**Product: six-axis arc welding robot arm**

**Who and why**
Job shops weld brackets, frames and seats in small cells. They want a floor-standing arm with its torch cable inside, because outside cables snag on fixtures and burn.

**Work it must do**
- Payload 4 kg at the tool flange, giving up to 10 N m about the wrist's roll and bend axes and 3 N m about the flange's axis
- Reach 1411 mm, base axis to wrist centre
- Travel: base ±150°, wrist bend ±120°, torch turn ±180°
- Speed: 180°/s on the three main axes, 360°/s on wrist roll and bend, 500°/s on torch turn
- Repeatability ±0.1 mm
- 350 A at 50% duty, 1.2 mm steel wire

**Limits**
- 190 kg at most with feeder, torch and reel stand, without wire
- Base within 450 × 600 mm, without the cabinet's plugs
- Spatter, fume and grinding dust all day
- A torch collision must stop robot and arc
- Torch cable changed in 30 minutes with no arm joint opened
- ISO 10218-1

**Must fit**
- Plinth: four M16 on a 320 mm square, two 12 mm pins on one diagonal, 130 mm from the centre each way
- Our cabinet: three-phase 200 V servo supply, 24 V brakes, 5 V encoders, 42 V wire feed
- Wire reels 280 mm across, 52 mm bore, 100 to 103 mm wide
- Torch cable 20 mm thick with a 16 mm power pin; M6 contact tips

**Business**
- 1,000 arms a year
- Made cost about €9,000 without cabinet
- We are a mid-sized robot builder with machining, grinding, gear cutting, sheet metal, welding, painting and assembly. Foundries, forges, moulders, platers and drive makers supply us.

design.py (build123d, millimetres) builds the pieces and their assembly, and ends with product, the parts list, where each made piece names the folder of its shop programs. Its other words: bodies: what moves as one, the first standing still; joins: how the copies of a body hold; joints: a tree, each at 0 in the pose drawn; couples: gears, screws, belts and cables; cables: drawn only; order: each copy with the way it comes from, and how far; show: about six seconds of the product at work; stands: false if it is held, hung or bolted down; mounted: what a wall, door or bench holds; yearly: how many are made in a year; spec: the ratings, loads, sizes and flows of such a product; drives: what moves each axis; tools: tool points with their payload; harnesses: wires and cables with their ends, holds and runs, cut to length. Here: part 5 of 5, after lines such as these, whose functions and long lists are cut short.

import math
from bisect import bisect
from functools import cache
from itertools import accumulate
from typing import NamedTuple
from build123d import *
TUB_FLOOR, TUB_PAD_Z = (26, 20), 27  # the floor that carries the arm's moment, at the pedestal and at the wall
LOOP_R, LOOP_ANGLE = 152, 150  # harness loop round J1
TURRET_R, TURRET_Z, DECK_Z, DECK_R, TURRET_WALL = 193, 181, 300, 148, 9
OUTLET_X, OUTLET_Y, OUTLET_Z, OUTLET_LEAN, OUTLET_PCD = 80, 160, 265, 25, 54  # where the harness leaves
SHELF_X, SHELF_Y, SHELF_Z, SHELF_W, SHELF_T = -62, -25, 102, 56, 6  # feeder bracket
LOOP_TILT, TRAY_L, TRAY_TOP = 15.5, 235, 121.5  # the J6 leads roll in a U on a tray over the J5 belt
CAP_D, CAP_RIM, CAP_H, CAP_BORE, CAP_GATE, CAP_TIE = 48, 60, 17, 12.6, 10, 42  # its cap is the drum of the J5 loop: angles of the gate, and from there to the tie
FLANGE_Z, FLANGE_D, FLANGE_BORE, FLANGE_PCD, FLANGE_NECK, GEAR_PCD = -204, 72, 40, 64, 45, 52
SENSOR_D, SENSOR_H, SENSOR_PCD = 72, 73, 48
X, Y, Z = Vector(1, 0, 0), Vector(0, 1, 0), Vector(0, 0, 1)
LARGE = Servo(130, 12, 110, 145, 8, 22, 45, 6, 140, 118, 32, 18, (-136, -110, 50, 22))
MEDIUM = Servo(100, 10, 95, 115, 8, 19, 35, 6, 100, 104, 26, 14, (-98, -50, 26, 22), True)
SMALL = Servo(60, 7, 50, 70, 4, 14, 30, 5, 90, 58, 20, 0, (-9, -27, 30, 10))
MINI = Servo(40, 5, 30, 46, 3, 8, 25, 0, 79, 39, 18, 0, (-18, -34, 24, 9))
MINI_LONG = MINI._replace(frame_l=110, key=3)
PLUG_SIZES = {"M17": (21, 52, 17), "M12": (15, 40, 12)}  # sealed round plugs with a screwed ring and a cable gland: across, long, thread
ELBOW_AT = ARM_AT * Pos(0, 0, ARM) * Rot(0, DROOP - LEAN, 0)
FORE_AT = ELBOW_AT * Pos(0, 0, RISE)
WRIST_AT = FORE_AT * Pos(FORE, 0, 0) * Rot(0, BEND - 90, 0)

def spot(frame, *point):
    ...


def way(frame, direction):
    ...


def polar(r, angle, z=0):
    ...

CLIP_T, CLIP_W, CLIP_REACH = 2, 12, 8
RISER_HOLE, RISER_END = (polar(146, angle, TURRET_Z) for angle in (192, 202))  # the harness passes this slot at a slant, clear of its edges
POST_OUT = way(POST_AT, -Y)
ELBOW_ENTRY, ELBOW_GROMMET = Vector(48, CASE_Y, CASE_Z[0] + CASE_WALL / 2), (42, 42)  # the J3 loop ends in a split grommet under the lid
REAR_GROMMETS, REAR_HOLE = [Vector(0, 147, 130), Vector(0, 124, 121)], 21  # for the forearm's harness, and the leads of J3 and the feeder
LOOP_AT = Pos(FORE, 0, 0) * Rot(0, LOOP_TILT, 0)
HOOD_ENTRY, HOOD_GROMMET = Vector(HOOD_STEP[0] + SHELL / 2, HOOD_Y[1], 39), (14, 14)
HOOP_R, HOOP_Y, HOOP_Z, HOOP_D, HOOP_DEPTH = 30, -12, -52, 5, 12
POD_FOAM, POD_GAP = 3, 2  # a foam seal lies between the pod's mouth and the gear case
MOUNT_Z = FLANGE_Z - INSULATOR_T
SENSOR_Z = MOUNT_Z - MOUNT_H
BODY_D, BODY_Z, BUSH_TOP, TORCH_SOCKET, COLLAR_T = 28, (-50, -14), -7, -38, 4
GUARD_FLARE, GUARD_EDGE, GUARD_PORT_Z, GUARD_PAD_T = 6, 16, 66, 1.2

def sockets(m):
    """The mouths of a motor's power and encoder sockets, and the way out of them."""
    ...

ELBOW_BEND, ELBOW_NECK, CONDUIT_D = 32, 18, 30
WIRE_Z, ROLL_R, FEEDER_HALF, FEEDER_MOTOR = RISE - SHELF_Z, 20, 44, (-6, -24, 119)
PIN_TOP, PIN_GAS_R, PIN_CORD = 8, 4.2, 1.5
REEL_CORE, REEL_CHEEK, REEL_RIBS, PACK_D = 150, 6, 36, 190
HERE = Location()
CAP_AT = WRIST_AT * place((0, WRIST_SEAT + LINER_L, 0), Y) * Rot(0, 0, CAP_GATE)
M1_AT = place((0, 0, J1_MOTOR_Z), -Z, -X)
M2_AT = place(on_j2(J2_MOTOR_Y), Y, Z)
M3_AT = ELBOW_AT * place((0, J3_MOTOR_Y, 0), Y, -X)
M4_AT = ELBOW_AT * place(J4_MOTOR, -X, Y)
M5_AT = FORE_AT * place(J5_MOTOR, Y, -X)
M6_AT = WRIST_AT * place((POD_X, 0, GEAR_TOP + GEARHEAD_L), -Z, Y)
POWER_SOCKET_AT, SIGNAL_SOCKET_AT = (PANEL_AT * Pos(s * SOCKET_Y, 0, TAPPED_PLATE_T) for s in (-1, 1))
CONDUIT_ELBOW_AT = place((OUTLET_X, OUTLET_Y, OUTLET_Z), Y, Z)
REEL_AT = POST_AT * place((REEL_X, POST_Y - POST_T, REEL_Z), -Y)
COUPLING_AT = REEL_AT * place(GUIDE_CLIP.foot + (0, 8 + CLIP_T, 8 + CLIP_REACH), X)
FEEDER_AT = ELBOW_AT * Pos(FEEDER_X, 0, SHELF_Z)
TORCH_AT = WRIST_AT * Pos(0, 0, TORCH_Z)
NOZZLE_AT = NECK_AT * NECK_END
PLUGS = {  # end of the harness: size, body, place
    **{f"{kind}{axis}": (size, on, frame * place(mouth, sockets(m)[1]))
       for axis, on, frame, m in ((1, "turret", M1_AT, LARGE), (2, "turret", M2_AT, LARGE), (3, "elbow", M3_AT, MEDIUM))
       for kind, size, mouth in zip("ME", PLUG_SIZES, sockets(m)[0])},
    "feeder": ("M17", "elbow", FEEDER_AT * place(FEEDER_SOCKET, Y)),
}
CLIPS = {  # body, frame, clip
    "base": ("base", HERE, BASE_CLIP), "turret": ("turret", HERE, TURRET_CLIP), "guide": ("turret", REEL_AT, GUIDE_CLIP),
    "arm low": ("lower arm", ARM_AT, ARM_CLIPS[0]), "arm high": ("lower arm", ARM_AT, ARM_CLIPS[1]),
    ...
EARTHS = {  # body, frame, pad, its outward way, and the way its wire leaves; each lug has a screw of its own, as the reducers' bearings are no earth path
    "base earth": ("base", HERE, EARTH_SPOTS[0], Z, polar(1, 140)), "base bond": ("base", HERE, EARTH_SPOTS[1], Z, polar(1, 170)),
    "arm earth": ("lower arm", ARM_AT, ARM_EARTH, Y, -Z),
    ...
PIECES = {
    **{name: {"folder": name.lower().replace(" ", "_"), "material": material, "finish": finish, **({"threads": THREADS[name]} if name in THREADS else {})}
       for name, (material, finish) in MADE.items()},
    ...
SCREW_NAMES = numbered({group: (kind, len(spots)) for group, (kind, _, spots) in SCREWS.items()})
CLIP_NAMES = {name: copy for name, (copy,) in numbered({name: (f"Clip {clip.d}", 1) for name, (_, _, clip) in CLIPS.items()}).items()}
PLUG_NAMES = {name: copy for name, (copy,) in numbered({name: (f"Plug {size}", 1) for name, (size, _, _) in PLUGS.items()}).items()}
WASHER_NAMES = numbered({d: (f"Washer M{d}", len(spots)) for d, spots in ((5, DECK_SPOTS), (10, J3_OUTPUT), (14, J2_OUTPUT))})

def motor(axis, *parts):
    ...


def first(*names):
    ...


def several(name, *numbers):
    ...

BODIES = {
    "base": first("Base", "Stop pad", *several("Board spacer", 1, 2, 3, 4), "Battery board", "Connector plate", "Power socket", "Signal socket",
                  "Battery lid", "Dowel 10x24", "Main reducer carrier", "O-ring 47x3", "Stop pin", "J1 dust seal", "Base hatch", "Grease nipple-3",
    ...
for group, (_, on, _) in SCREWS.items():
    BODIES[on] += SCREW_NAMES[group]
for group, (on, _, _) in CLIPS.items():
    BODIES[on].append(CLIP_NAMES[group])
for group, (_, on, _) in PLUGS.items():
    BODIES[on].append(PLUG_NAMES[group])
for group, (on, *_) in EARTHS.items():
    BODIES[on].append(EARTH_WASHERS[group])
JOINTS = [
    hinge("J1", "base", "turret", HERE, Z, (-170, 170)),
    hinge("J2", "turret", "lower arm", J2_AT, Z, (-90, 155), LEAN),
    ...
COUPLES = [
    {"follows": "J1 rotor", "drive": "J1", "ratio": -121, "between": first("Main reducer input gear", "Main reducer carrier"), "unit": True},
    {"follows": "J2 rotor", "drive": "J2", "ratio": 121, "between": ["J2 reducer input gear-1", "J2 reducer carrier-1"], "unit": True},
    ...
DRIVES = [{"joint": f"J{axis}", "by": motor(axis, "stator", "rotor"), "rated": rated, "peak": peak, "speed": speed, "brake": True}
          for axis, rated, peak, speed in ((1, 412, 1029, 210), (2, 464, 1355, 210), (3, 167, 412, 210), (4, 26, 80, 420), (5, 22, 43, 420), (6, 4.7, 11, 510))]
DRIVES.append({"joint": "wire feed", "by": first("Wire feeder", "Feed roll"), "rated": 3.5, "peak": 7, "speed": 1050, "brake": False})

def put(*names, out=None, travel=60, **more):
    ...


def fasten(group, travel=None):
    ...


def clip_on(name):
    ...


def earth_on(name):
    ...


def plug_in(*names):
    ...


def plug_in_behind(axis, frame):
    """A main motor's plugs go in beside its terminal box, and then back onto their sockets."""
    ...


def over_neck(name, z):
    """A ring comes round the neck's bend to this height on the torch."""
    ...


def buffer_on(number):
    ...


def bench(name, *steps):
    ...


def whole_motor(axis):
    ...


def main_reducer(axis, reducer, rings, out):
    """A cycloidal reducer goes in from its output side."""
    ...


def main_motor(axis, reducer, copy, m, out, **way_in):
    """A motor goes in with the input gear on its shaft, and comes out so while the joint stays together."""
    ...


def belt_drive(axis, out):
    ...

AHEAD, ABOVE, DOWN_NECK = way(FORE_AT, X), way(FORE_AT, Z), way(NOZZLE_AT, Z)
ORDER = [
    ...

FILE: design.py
    *main_reducer(2, "J2 reducer", ("150x3", "47x3-2"), Y), *main_motor(2, "J2 reducer", 2, LARGE, Y), *plug_in_behind(2, M2_AT),
    put("Lower arm", out=Y, travel=200), put(*WASHER_NAMES[14], out=Y, travel=150), fasten("J2 output"),
    put(*several("Grease nipple", 1, 2), out=Y), buffer_on(2), put("Conduit elbow", out=Y), fasten("conduit elbow", 90),
    *clip_on("arm low"), *clip_on("arm high"), *earth_on("arm earth"),
    bench("elbow", put("Elbow housing"), *main_reducer(3, "J3 reducer", ("119x3", "43x3"), Y), *main_motor(3, "J3 reducer", 1, MEDIUM, Y),
          put("J4 reducer case", "J4 reducer output", "J4 wave generator", out=-AHEAD, travel=150), fasten("J4 case"), *belt_drive(4, -AHEAD),
          put("J4 seal", out=AHEAD), put("Blanking plug", out=AHEAD), put("Belt gasket", out=-AHEAD), put("Belt cover", out=-AHEAD), fasten("belt cover"),
          put("J4 sleeve", out=-AHEAD, travel=120), buffer_on(3), buffer_on(4)),
    put("@elbow", out=-Y, travel=200), put(*WASHER_NAMES[10], out=Y, travel=150), fasten("J3 output"), put("Conduit grommet", out=Y), *earth_on("elbow earth"),
    put("Dowel 4x12-8", out=AHEAD, travel=120), put("J4 spindle", out=AHEAD, travel=120), put("Dowel 4x12-9", out=AHEAD), put("Forearm", out=AHEAD),
    put(*SCREW_NAMES["J4 output"], path=[list(AHEAD * 180), [0, -150, 0]]),
    bench("guide", put("Guide flange"), put("Guide tube", out=AHEAD)), put("@guide", out=-AHEAD, travel=210), fasten("sleeve"),
    put("Grommet", out=-AHEAD), *clip_on("rear"), *earth_on("elbow bond"),
    put("J5 reducer case", "J5 reducer output", "J5 wave generator", out=-Y), fasten("J5 case"), put("Dowel 4x12-10", out=-Y), *belt_drive(5, Y), fasten("belt port"),
    *earth_on("forearm earth"), *clip_on("hood"), *clip_on("arch"),
    bench("wrist", put("Gear case"), put(*several("Dowel 4x12", 1, 2), out=Z), put(*several("Dowel 4x12", 3, 4), out=-Z), put("J6 upper seal", out=-Z),
          bench("gearhead", put("Gearhead case", "Gearhead input", "Gearhead output"), put("O-ring 30x1.5", out=-Z)),
          put("@gearhead", out=Z), fasten("gearhead"), put(*whole_motor(6), out=Z), fasten("J6 motor"),
          put("J6 pinion", out=-Z), put("Pinion washer", out=-Z), fasten("pinion"), put("Wrist arm", path=[[0, 0, 10], [0, 80, 0]]), fasten("wrist foot"),
          bench("flange", put("Bearing housing"), put("J6 bearing outer ring", "J6 bearing inner ring", out=-Z), put("Flange", out=-Z),
                put("J6 ring gear", out=Z), fasten("ring gear")),
          put("@flange", out=-Z), fasten("bearing housing"),
          bench("retainer", put("Bearing retainer"), put("O-ring 90x1.5", out=Z)), put("@retainer", out=-Z), fasten("retainer"), put("J6 lower seal", out=-Z),
          put("J5 liner", out=-Y, travel=100), put("Cable hoop", out=-Y), fasten("J6 inlet"), fasten("J6 vent"), fasten("J6 drain")),
    put("@wrist", out=-Y, travel=100), fasten("J5 output"), put("Liner cap", out=Y),
    *clip_on("beam"), *earth_on("forearm bond"), put(*several("Tray spacer", 1, 2, 3), out=Y), put("Loop tray", out=Y),
    fasten("tray"), *clip_on("tray"), *earth_on("wrist earth"),
    put(CLIP_NAMES["pod"], out=-X, travel=40), fasten("pod clip"),
    put("Dowel 4x12-5", out=-Z), put("Insulating disc", out=-Z), fasten("insulator"),
    bench("torch", put("Shock sensor", "Shock sensor nose", "Shock sensor bellows"), put("Dowel 4x12-7", out=Z), put("Torch mount", out=Z), fasten("shock sensor"),
          put("Dowel 3x10-1", out=-Z), put("Body bush", out=-Z)),
    put("Dowel 4x12-6", out=-Z), put("@torch", out=-Z), fasten("torch mount"),
    bench("neck", put("Torch neck"), put("Torch body", out=Z), put("Dowel 3x10-2", out=Z), over_neck("Neck collar", BODY_Z[0] - COLLAR_T / 2),
          over_neck("Neck nut", BODY_Z[0] - COLLAR_T - 1), put("Neck sleeve", along="Torch neck-1"),
          put("Neck liner", in_place="threaded"), put("Tip holder", out=DOWN_NECK), put("Contact tip", out=DOWN_NECK),
          put("Nozzle bush", out=DOWN_NECK), put("Nozzle", out=DOWN_NECK)),
    put("@neck", out=-Z), bench("power pin", put("Power pin", "Power pin boot"), put("O-ring 13x1.5", out=-Z)), put("@power pin", out=Z, travel=260),
    fasten("pin clamp"), put("Clamp plug", out=X),
    put("Feeder bracket", out=-AHEAD), fasten("feeder bracket"), plug_in("M3", "E3"), put("Small grommet", out=-AHEAD), *clip_on("shelf"), put("Wire feeder", "Feed roll", out=ABOVE), fasten("feeder"), plug_in("feeder"),
    *clip_on("tail"), put("Battery gasket", path=[[0, 0, 20], [-150, 0, 0]]), put("Battery lid", path=[[0, 0, 20], [-150, 0, 0]]), fasten("battery lid"),
    put("Hatch gasket", out=Y), put("Base hatch", out=Y), fasten("hatch"),
    put("J1 gasket", path=[[0, 0, 38], [-260, 0, 0]]), put(*WASHER_NAMES[5], out=Z, travel=20),
    put("J1 cover", path=[[0, 0, 37], [-260, 0, 0]]), fasten("J1 cover"),
    put("Arm cover", out=Y), fasten("arm cover"), put("Elbow gasket", out=Y), put("Elbow lid", out=Y), fasten("elbow lid"),
    put("Side gasket", out=Y), put("Side cover", out=Y), fasten("side cover"),
    put("Hood gasket", out=-Y, travel=130), put("Hood grommet", out=-Y, travel=130), put("Hood", out=-Y, travel=130), fasten("hood"),
    put("Wrist gasket", out=-Y, travel=100), put("Pod seal", out=-Y, travel=100), put("Motor pod", path=[[0, 0, POD_FOAM - POD_GAP], [0, -100, 0]]), fasten("pod"),
    put("Hub cap", out=-Y, travel=100), fasten("hub cap"),
    bench("reel stand", put("Reel post"), put("Reel guard", out=POST_OUT, travel=120), put(*several("Axle sleeve", 1, 2, 3, 4), out=POST_OUT, travel=120),
          put("Guard pad", out=POST_OUT, travel=120), put("Reel axle", out=POST_OUT, travel=130), fasten("reel axle"),
          *clip_on("guide"), put("Conduit coupling", out=way(COUPLING_AT, Z))),
    put("@reel stand", out=POST_OUT), fasten("reel post"),
    put("Reel", "Welding wire", out=POST_OUT, travel=150), put("Brake washer", out=POST_OUT), put("Brake plate", out=POST_OUT), put("Reel nut", out=POST_OUT),
]
JOINS = [[*first(a, b), how] for a, b, how in (
    ("J4 seal", "Elbow housing", "press"), ("J6 upper seal", "Gear case", "press"), ("J6 lower seal", "Bearing retainer", "press"),
    ("Grommet", "Elbow housing", "press"), ("Small grommet", "Elbow housing", "press"), ("Pod seal", "Gear case", "glue"),
    ("Blanking plug", "Elbow housing", "press"), ("J5 liner", "Wrist arm", "glue"), ("Cable hoop", "Wrist arm", "glue"),
    ("Dowel 10x24-1", "Main reducer carrier-1", "press"), ("Dowel 10x24-2", "J2 reducer carrier-1", "press"), ("Dowel 10x24-3", "J3 reducer carrier", "press"),
    ("Torch body", "Torch neck", "solder"),  # silver brazed with a flame
    ("Stop pin", "Base", "press"), ("Stop pad", "Stop pin", "press"), ("J1 dust seal", "Base", "glue"), ("Guide tube", "Guide flange", "glue"), ("Liner cap", "J5 liner", "press"),
    ("Clamp plug", "Shock sensor nose", "press"), ("Dowel 3x10-1", "Shock sensor nose", "press"), ("Dowel 3x10-2", "Torch body", "press"),
    ("Dowel 4x12-6", "Insulating disc", "press"), ("Dowel 4x12-7", "Shock sensor", "press"), ("Dowel 4x12-10", "J5 reducer output", "press"),
    ("Dowel 10x24-4", "J1 hub", "press"), ("Dowel 10x24-5", "J1 hub", "press"), ("Conduit coupling", CLIP_NAMES["guide"], "clamp"),
    ("J4 motor pulley", "J4 motor rotor", "clamp"), ("J5 motor pulley", "J5 motor rotor", "clamp"))]

# ================================================================ wiring inside the covers
# Rails, all from the controller's cabinet, whose stop circuit cuts the amplifiers, the brakes' supply and the arc:
#   200 V three-phase, one amplifier an axis: J1 and J2 7 A (20 A peak), J3 4 A, J4 and J5 1.5 A, J6 0.6 A; power socket to each motor's power plug
#   24 V brakes, one output an axis, 0.8 A at most; power socket to the same plugs
#   42 V 3 A wire feed motor and 24 V 0.3 A gas valve; power socket to the feeder's plug
#   5 V 0.4 A encoders, supply and data in one screened cable an axis; signal socket, battery board (fuse, 3.6 V back-up cell), each motor's encoder plug
#   frame ground: each screen is drained at its encoder and on the board, and goes on to the base by the board's spacers and to the cabinet by the signal socket
#   protective earth: power socket to each motor, the base and the elbow; 1.5 mm2 bonds from base to lower arm, elbow to forearm, and forearm to wrist
#   24 V 10 mA shock sensor, an input of the stop circuit; signal socket, battery board, a screened pair to the elbow, feeder, and on inside the torch cable
#   welding current from its own source, 350 A at half duty, which heats as 250 A without end; welding lead, feeder, torch cable, power pin, torch body
def end(copy, by, frame, at, out, row=None, **more):
    return {"on": copy, "by": by, "at": list(spot(frame, *at)), "out": list(way(frame, out)), **({"row": list(way(frame, row))} if row else {}), **more}


def held(name):
    _, frame, clip = CLIPS[name]
    at = frame * clip.at
    return {"by": CLIP_NAMES[name], "at": list(spot(at, clip.d / 2 + CLIP_REACH, 0, clip.d / 2 + CLIP_T)), "along": list(way(at, Y)), "after": SCREW_NAMES[f"{name} clip"][0]}


def plugged(name, copy, by):
    """An end in a round plug, whose gland closes on the cable's jacket."""
    size, _, at = PLUGS[name]
    return end(copy, by, at, (0, 0, PLUG_SIZES[size][1]), Z, drawn=PLUG_NAMES[name], after=PLUG_NAMES[name])


def lugs(*names):
    return {name: end(SCREW_NAMES[name][0], "ring M5", frame, pad + out, leaves.normalized(), out, after=SCREW_NAMES[name][0])
            for name, (_, frame, pad, out, leaves) in EARTHS.items() if name in names}


def led(frame, *points):
    return [list(spot(frame, *p)) for p in points]


def covered(cover, *via):
    return {"via": list(via), "cover": cover}


def pair_nets(axis):
    return ["FG", f"SD{axis}_P", f"SD{axis}_N"]


def cable(kind, d, leads, start, stop, start_pin=1, stop_pin=1):
    """A jacketed cable of leads (net, size, colour, amps), on pins in a row at both ends."""
    return {"kind": f"{kind} robot cable", "d": d, "from": start, "to": stop,
            "cores": [[net, str(start_pin + k), str(stop_pin + k), colour, amps] for k, (net, _, colour, amps) in enumerate(leads)]}


def singles(leads, start, stop, start_pin=1, stop_pin=1):
    return [[net, f"{start}.{start_pin + k}", f"{stop}.{stop_pin + k}", f"{size} PTFE {colour}", amps] for k, (net, size, colour, amps) in enumerate(leads)]


def bond(start, stop):
    return ["PE", start, stop, "1.5 mm2 PTFE green-yellow"]


MOTOR_LEADS = {  # frame, motor, phase wire, amps, brake wire, amps
    1: (M1_AT, LARGE, "AWG18", 7, "AWG24", 0.8), 2: (M2_AT, LARGE, "AWG18", 7, "AWG24", 0.8), 3: (M3_AT, MEDIUM, "AWG20", 4, "AWG24", 0.6),
    4: (M4_AT, SMALL, "AWG24", 1.5, "AWG26", 0.4), 5: (M5_AT, MINI_LONG, "AWG24", 1.5, "AWG26", 0.3), 6: (M6_AT, MINI, "AWG24", 0.6, "AWG26", 0.3),
}
FEEDER_LEADS = [("FEED+", "AWG20", "red", 3), ("FEED-", "AWG20", "black", 3), ("GAS+", "AWG24", "violet", 0.3), ("GAS-", "AWG24", "grey", 0.3)]
SHOCK_LEADS = [("SHOCK_A", None, "white", 0.01), ("SHOCK_B", None, "brown", 0.01)]


def power_leads(axis):
    _, _, phase, amps, brake, brake_amps = MOTOR_LEADS[axis]
    return [(f"U{axis}", phase, "red", amps), (f"V{axis}", phase, "white", amps), (f"W{axis}", phase, "black", amps), ("PE", phase, "green-yellow", 0),
            (f"BRAKE{axis}+", brake, "yellow", brake_amps), (f"BRAKE{axis}-", brake, "blue", brake_amps)]


def data_leads(axis):
    return [(net, None, colour, amps) for net, colour, amps in zip(pair_nets(axis), ("screen", "blue", "white"), (0, 0.02, 0.02))]


def power_cable(axis, *between):
    return cable(*{1: ("6x1.0 PTFE", 5.6), 2: ("6x1.0 PTFE", 5.6), 3: ("6x0.5 PTFE", 4.6)}.get(axis, ("6x0.25 PTFE", 3.9)), power_leads(axis), *between)


def encoder_cable(axis, start, stop, *pins):
    """The thicker one fills a round plug's gland."""
    supply = [("+5V", None, "red", 0.06), ("GND", None, "black", 0.06), ("VBAT", None, "orange", 0.001)]
    return cable(*(("5x0.14 screened", 4) if stop in PLUGS else ("5x0.08 screened", 2.8)), supply + data_leads(axis), start, stop, *pins)


def motor_ends(axis, after=None):
    """The main motors have sealed round plugs; the small motors' plugs lie under sealed covers."""
    frame, m, *_ = MOTOR_LEADS[axis]
    (mouths, out), (stator,) = sockets(m), motor(axis, "stator")
    return {name: plugged(name, stator, sealed) if name in PLUGS else end(stator, plain, frame, mouth, out, Y, after=after)
            for name, mouth, sealed, plain in zip((f"M{axis}", f"E{axis}"), mouths, ("M17 6", "M12 8"), ("Micro-Fit 2x3", "JST GH 6"))}


PAIRS = {  # plug pairs at which the links part: harness that feeds it, harness that goes on, plug, body, frame, place, the way out of the feeding half
    "X3": ("Arm", "Elbow", "Mini-Fit 2x3", "elbow", ELBOW_AT, (66, 104, 140), X),
    "Y3": ("Arm", "Elbow", "DF11 6", "elbow", ELBOW_AT, (66, 90, 122), X),
    "XF": ("Arm", "Elbow", "Micro-Fit 2x4", "elbow", ELBOW_AT, (66, 104, 121), X),
    "X56": ("Arm", "Forearm", "Micro-Fit 2x6", "elbow", ELBOW_AT, (66, 104, 163), X),
    "Y56": ("Arm", "Forearm", "DF11 12", "elbow", ELBOW_AT, (66, 90, 163), X),
    "X6": ("Forearm", "Wrist", "Micro-Fit 2x3", "forearm", FORE_AT, (408, 106, 76), -X),
    "Y6": ("Forearm", "Wrist", "DF11 6", "forearm", FORE_AT, (408, 94, 74), -X),
}


def pair_ends(harness):
    return {name: {"by": by, "body": on, "at": list(spot(frame, *at)), "out": list(way(frame, out if harness == feeds else -out)), "row": list(way(frame, Z)),
                   "mates": f"{goes_on if harness == feeds else feeds}.{name}"}
            for name, (feeds, goes_on, by, on, frame, at, out) in PAIRS.items() if harness in (feeds, goes_on)}


def through(copy, frame, at, along):
    return {"by": copy, "at": list(spot(frame, *at)), "along": list(way(frame, along)), "after": copy}


def breakout(frame, at, along):
    return {"at": list(spot(frame, *at)), "along": list(way(frame, along))}


LOOP_LOW, LOOP_HIGH = TUB_PAD_Z + 8, TURRET_Z - 12
J1_LOOP = [*(polar(LOOP_R, a, LOOP_LOW) for a in (125, 95, 62)), polar(LOOP_R, 35, (LOOP_LOW + LOOP_HIGH) / 2), *(polar(LOOP_R, a, LOOP_HIGH) for a in (62, 95, 125))]
ARM_HARNESS = {  # base to elbow, made and tested on the bench with all its plugs; it is led on link by link, and each clip is closed on it in turn
    "name": "Arm", "after": SCREW_NAMES["sockets"][-1],
    "ends": {"power": end("Connector plate-1", "heavy-duty 42", POWER_SOCKET_AT, (0, 0, -14), -Z, drawn="Power socket-1", amps=10),
             "main axes": {"board": "Battery board-1", "ref": "J2"}, "wrist axes": {"board": "Battery board-1", "ref": "J3"},
             **motor_ends(1), **motor_ends(2), **motor_ends(4, "Conduit grommet-1"), **pair_ends("Arm"), **lugs("base earth", "base bond", "arm earth", "elbow earth")},
    "holds": {
        **{name: held(name) for name in ("base", "turret", "arm low", "arm high", "drum")},
        "outlet": through("Conduit elbow-1", CONDUIT_ELBOW_AT, polar(ELBOW_BEND + ELBOW_NECK / 2, OUTLET_LEAN, 6 + ELBOW_BEND), polar(1, OUTLET_LEAN)),
        "elbow": through("Conduit grommet-1", ELBOW_AT, ELBOW_ENTRY - Y * ELBOW_GROMMET[1] / 2, Z),
        "box": breakout(HERE, (-178, 12, 72), (2, 1, 0)), "shoulder": breakout(HERE, polar(112, 250, 232), polar(1, 345)),
    },

    "runs": [
        ["power", 135, "box"], ["main axes", 80, "box"], ["wrist axes", 65, "box"], ["box", 95, "base"],
        ["box", 125, [-176, -20, 55], [-156, -48, 36], "base earth"], ["box", 180, [-176, -20, 60], [-150, -80, 40], "base bond"],
        covered("spiral", "base", 780, *led(HERE, *J1_LOOP), "turret"),
        covered("ties", "turret", 278, *led(HERE, polar(150, 176, 168), RISER_HOLE + Z * 14, polar(130, 212, 230)), "shoulder"),
        *(["shoulder", length, [-72, -88, 228], [-72, -48, 200], [-76, y, 172], plug] for plug, length, y in (("M1", 190, -14), ("E1", 185, -30))),
        covered("ties", "shoulder", 385, [60, -118, 250], [140, -115, 300], [125, -116, 358], [82, -122, 400], "drum"),
        *(["drum", length, [110, -112, 500], plug] for plug, length in (("M2", 155), ("E2", 140))),
        covered("tape", "shoulder", 465, [70, -90, 245], [115, 0, 260], [84, 70, OUTLET_Z], [OUTLET_X, OUTLET_Y, OUTLET_Z], "outlet"),
        covered("sleeve", "outlet", 470, [150, 290, 430], "arm low"),
        covered("sleeve", "arm low", 281, "arm high"), ["arm low", 110, "arm earth"],
        covered("sleeve", "arm high", 400, *led(ELBOW_AT, (10, 245, -5)), "elbow"),
        *(["elbow", length, *led(ELBOW_AT, (68, 156, 175)), plug] for plug, length in (("M4", 125), ("E4", 140))),
        *(["elbow", length, name] for name, length in (("X3", 120), ("Y3", 110), ("XF", 104), ("X56", 105), ("Y56", 110), ("elbow earth", 65))),
    ],
    "wires": [bond("power.41", "base earth.1"), bond("power.42", "elbow earth.1"), bond("base bond.1", "arm earth.1")],
    "cables": [*(power_cable(axis, "power", plug, 6 * axis - 5, pin) for axis, (plug, pin) in enumerate((("M1", 1), ("M2", 1), ("X3", 1), ("M4", 1), ("X56", 1), ("X56", 7)), 1)),
               cable("4x0.5 PTFE", 4.2, FEEDER_LEADS, "power", "XF", 37),
               *(encoder_cable(axis, "main axes", plug, 6 * axis - 5) for axis, plug in ((1, "E1"), (2, "E2"), (3, "Y3"))),
               *(encoder_cable(axis, "wrist axes", plug, 6 * axis - 23, pin) for axis, plug, pin in ((4, "E4", 1), (5, "Y56", 1), (6, "Y56", 7))),
               cable("2x0.14 screened", 2.6, SHOCK_LEADS, "wrist axes", "XF", 19, 5)],
}
ELBOW_HARNESS = {  # jacketed leads from the elbow's box to the J3 motor and the feeder
    "name": "Elbow", "after": SCREW_NAMES["feeder bracket"][-1],
    "ends": {**pair_ends("Elbow"), **motor_ends(3), "feeder": plugged("feeder", "Wire feeder-1", "M17 6")},
    "holds": {"grommet": through("Small grommet-1", ELBOW_AT, REAR_GROMMETS[1] + X * 3.5, X), "shelf": held("shelf"), "fork": breakout(ELBOW_AT, (-56, 70, 128), -Y)},
    "runs": [*([name, length, "grommet"] for name, length in (("X3", 62), ("Y3", 72), ("XF", 62))),
             covered("sleeve", "grommet", 90, "fork"), covered("sleeve", "fork", 125, "shelf"), ["shelf", 115, "M3"], ["shelf", 100, "E3"], ["fork", 135, "feeder"]],
    "cables": [power_cable(3, "X3", "M3"), encoder_cable(3, "Y3", "E3"), cable("6x0.5 PTFE", 4.6, FEEDER_LEADS + SHOCK_LEADS, "XF", "feeder")],
}
FOREARM_HARNESS = {  # threaded through J4 before the guide tube goes in; unplugged in the elbow's box, it lets the J4 belt pass
    "name": "Forearm", "after": SCREW_NAMES["J4 output"][-1],
    "ends": {**pair_ends("Forearm"), **motor_ends(5, SCREW_NAMES["hood clip"][0]), **lugs("elbow bond", "forearm earth")},
    "holds": {"grommet": through("Grommet-1", ELBOW_AT, REAR_GROMMETS[0] + X * 3.5, X), **{name: held(name) for name in ("rear", "hood", "arch")}},
    "runs": [*([name, length, "grommet"] for name, length in (("X56", 85), ("Y56", 100), ("elbow bond", 105))),
             covered("conduit 10", "grommet", 137, *led(ELBOW_AT, (-52, 118, 148)), "rear"),
             covered("sleeve", "rear", 348, *led(FORE_AT, (-49, 27, 0), (-30, 21, 0), (50, 19, 9), (150, 18, 21), HOOD_ENTRY - Y * 6), "hood"),
             *(["hood", 85, *led(FORE_AT, (258, 20, 48)), name] for name in ("M5", "E5")), ["hood", 40, "forearm earth"],
             covered("sleeve", "hood", 190, *led(FORE_AT, (255, 28, 56), (272, 56, 68), (300, 72, 82)), "arch"), ["arch", 45, "X6"], ["arch", 47, "Y6"]],
    "wires": [bond("elbow bond.1", "forearm earth.1"), *singles(power_leads(5), "X56", "M5"), *singles(power_leads(6), "X56", "X6", 7)],
    "cables": [encoder_cable(5, "Y56", "E5"), encoder_cable(6, "Y56", "Y6", 7)],
}
WIND_R, WIND_Y = CAP_D / 2 + 3, TRAY_TOP + 5
J5_LOOP = [(x, WIND_Y, z) for x, z in ((19, -20), (0, -28), (-90, -29), (-178, -32), (-205, -5), (-178, 21))]
WRIST_HARNESS = {  # J5 bends it and doesn't twist it: it winds on the liner cap and pays out into a U; unplugged under the side cover, it lets the J5 belt pass
    "name": "Wrist", "after": "Liner cap-1",
    "ends": {**pair_ends("Wrist"), **motor_ends(6, SCREW_NAMES["pod clip"][0]), **lugs("forearm bond", "wrist earth")},
    "holds": {**{name: held(name) for name in ("beam", "tray", "pod")}, "cap": {"tie": "Liner cap-1", **breakout(CAP_AT, polar(WIND_R, CAP_TIE, 8), polar(1, CAP_TIE + 90))}},
    "runs": [*([name, length, "beam"] for name, length in (("X6", 50), ("Y6", 51), ("forearm bond", 35))),
             covered("sleeve", "beam", 160, *led(FORE_AT * LOOP_AT, (-160, 94, 19), (-118, 93, 20), (-100, 108, 21)), "tray"),
             covered("sleeve", "cap", 344, *led(FORE_AT * LOOP_AT, *J5_LOOP), "tray"),
             covered("sleeve", "cap", 237, *led(CAP_AT, (21, 2, 9), (9, -5, 9), (0, 0, -8), (0, 0, -66)), *led(WRIST_AT, (-22, 39, -12), (-58, 39, -32)), "pod"),
             *(["pod", length, name] for name, length in (("M6", 30), ("E6", 26), ("wrist earth", 45)))],
    "wires": [bond("forearm bond.1", "wrist earth.1"), *singles(power_leads(6), "X6", "M6")],
    "cables": [encoder_cable(6, "Y6", "E6")],
}
SIGNAL_NETS = ["+5V_IN", "GND", "SHOCK_A", "SHOCK_B", *(net for axis in MOTOR_LEADS for net in pair_nets(axis))]
SIGNAL_HARNESS = {
    "name": "Signal", "after": SCREW_NAMES["sockets"][-1],
    "ends": {"socket": end("Connector plate-1", "heavy-duty 24", SIGNAL_SOCKET_AT, (0, 0, -14), -Z, drawn="Signal socket-1", amps=5, fitted_in_place=True),
             "board": {"board": "Battery board-1", "ref": "J1"}},
    "runs": [["socket", 80, "board"]],
    "wires": [[net, f"socket.{pin}", f"board.{pin}", f"AWG26 PTFE {colour}", 0.4 if pin < 3 else 0.02]
              for pin, (net, colour) in enumerate(zip(SIGNAL_NETS, ["red", "black", "white", "brown"]), 1)],
    "cables": [cable("2x0.14 screened", 2.6, data_leads(axis), "socket", "board", 3 * axis + 2, 3 * axis + 2) for axis in MOTOR_LEADS],
}
WELD_AMPS = 250
TORCH_HARNESS = {
    "name": "Torch", "after": "Clamp plug-1",
    "ends": {"feeder": end("Wire feeder-1", "push-pull 7", FEEDER_AT, (FEEDER_HALF + 8, 0, WIRE_Z), X, amps=90, mm2=16),
             "torch": end("Power pin-1", "lead", TORCH_AT, (0, 0, PIN_TOP), Z, pins={str(k + 1): list(spot(TORCH_AT, *polar(6, 90 * k, PIN_TOP))) for k in range(4)}),
             "sensor": end("Shock sensor-1", "M8 3", WRIST_AT, (SENSOR_D / 2, 0, SENSOR_Z - 26), X)},
    "holds": {"fork": {"at": list(spot(WRIST_AT, 0, 0, FLANGE_Z + 4)), "along": list(way(WRIST_AT, Z))}},
    "runs": [covered("sleeve", "feeder", 930, *led(FORE_AT, (0, 0, 0), (200, 0, 0), (366, 0, 11), (490, 0, 41), (608, 0, 4)), *led(WRIST_AT, (0, 0, HOOP_Z)), "fork"),
             covered("sleeve", "fork", 148, "torch"),
             covered("white sleeve", "fork", 175, *led(WRIST_AT, (14, 0, MOUNT_Z), (36, 0, MOUNT_Z - 30), (80, 0, SENSOR_Z)), "sensor")],
    "wires": [*(["WELD", f"feeder.{pin}", f"torch.{pin}", "16 mm2 silicone black", WELD_AMPS / 4] for pin in (1, 2, 3, 4)),
              ["SHOCK_A", "feeder.6", "sensor.1", "AWG24 PTFE white", 0.01], ["SHOCK_B", "feeder.7", "sensor.3", "AWG24 PTFE brown", 0.01]],
    "cables": [{"kind": kind, "d": 5, "from": "feeder", "to": "torch"} for kind in ("PU hose 5x3.5", "PTFE hose 5x2")],
}
LEAD_END, LEAD_WAY_ON = Vector(-10, SHELF_Y, 1130), Vector(-0.5, 0, -1)
SUPPLY_HARNESS = {  # the clamped end of the cable and gas hose that come from the welding source
    "name": "Welding lead", "after": PLUG_NAMES["feeder"],
    "ends": {"feeder": end("Wire feeder-1", "lead", FEEDER_AT, (-FEEDER_HALF, SHELF_Y, 26), -X, Y),
             "source": {"by": "open", "body": "elbow", "at": list(LEAD_END), "out": list(-LEAD_WAY_ON)}},
    "holds": {"tail": held("tail")},
    "runs": [covered("sleeve", "feeder", 133, "tail"),
             covered("sleeve", "tail", 108, "source")],
    "wires": [["WELD", "source.1", "feeder.1", "70 mm2 flex black", WELD_AMPS]],
    "cables": [{"kind": "PU hose 6x4", "d": 6, "from": "source", "to": "feeder"}],
}
HARNESSES = [SIGNAL_HARNESS, ARM_HARNESS, FOREARM_HARNESS, WRIST_HARNESS, ELBOW_HARNESS, TORCH_HARNESS, SUPPLY_HARNESS]


def passing(on, frame, at, along=None):
    return [on, list(spot(frame, *at)), *([list(way(frame, along))] if along else [])]


WIRE_BEND = 130  # least radius of the wire's way: 1.2 mm steel wire takes a set below 124
GUIDE_ARC = COUPLING_AT.position + way(REEL_AT, (-30, -WIRE_BEND, 0))


def on_guide(*angles):
    return [["turret", list(GUIDE_ARC + way(REEL_AT, polar(WIRE_BEND, a))), list(way(REEL_AT, polar(1, a - 90)))] for a in angles]


CONDUITS = [  # the welding wire, its guide tube to the coupling, and its conduit on to the feeder, both lined with PTFE; the wire in them is left out
    {"d": 1.2, "finish": "copper", "through": [passing("turret", REEL_AT, polar(PACK_D / 2 + 0.6, 249, GUARD_PORT_Z), polar(1, 159)), *on_guide(249, 210)]},
    {"d": 5, "finish": "black rubber", "through": on_guide(210, 180, 150, 120, 90)},
    {"d": 9, "finish": "black rubber", "through": [  # 1.4 m long, on radii of 150 and more: the bow behind the feeder pays out as the arm stretches
        passing("turret", COUPLING_AT, (0, 0, 36), Z), passing("turret", HERE, (59, -233, 751), (0.84, 0.49, 0.18)),
        passing("lower arm", HERE, (130, -123, 785), (0.11, 0.94, 0.32)), passing("lower arm", HERE, (98, 2, 833), (-0.48, 0.82, 0.33)),
        passing("lower arm", HERE, (-66, 199, 940), (-0.54, 0.56, 0.62)), passing("elbow", HERE, (-110, 216, 1186), (0.39, -0.49, 0.78)),
        passing("elbow", HERE, (-25, 132, 1255), (0.73, -0.65, 0.2)), passing("elbow", FEEDER_AT, (-FEEDER_HALF - 8, 0, WIRE_Z), X)]},
    {"d": 20, "finish": "black rubber", "through": [  # the welding lead goes on unbroken, with some metres of slack on the floor
        passing("elbow", HERE, LEAD_END, LEAD_WAY_ON), passing("elbow", HERE, (-14, SHELF_Y, 1020), (0.15, 0, -1)), passing("turret", HERE, (35, -15, 560), (-0.1, 0.2, -1)),
        passing("turret", HERE, (-70, 150, 345), (-0.5, 0.8, -0.7)), passing("base", HERE, (-170, 260, 110), (-0.4, 0.3, -1)), passing("base", HERE, (-330, 300, 10), -X)]},
]

product = {
    "name": "Six-axis through-arm arc welding robot",
    "yearly": 1000,
    "pieces": PIECES,
    "bodies": BODIES,
    "joins": JOINS,
    "joints": JOINTS,
    "couples": COUPLES,
    "drives": DRIVES,
    "tools": [{"on": "Flange-1", "at": list(spot(WRIST_AT, 0, 0, FLANGE_Z)), "payload_kg": 4}],
    "harnesses": HARNESSES,
    "cables": CONDUITS,
    "order": ORDER,
    "show": [
        {"move": {"J1": 35, "J2": -25, "J3": 0, "J4": 0, "J5": 15, "J6": 0}, "seconds": 1.1},
        {"move": {"J1": 22, "J2": 14, "J3": -8, "J4": 35, "J5": -5, "J6": 110}, "seconds": 1.1},
        {"move": {"J1": -22, "J4": -35, "J6": -110, "wire feed": 1080, "reel": 227}, "seconds": 2.6, "steady": True},
        {"move": {"J1": -30, "J2": -15, "J3": -25, "J4": 0, "J5": -45, "J6": 0}, "seconds": 1},
        {"move": {"J1": 0, "J2": 0, "J3": 0, "J5": 0}, "seconds": 1},
    ],
    "stands": False,
    "mounted": ["Base-1"],
    "spec": {
        "grams": 170000,  # 154 kg for the bare arm, and an estimated 16 kg for feeder, torch, reel and their brackets
        "mates": [["Flange-1", f"PCD {FLANGE_PCD}"]],
        "flows": [{"of": "argon", "bar": 0.2, "in": list(spot(TORCH_AT, -PIN_GAS_R, 0, PIN_TOP - 3)), "out": list(spot(NOZZLE_AT, 6, 0, 52)), "bore": 2}],
    },
}
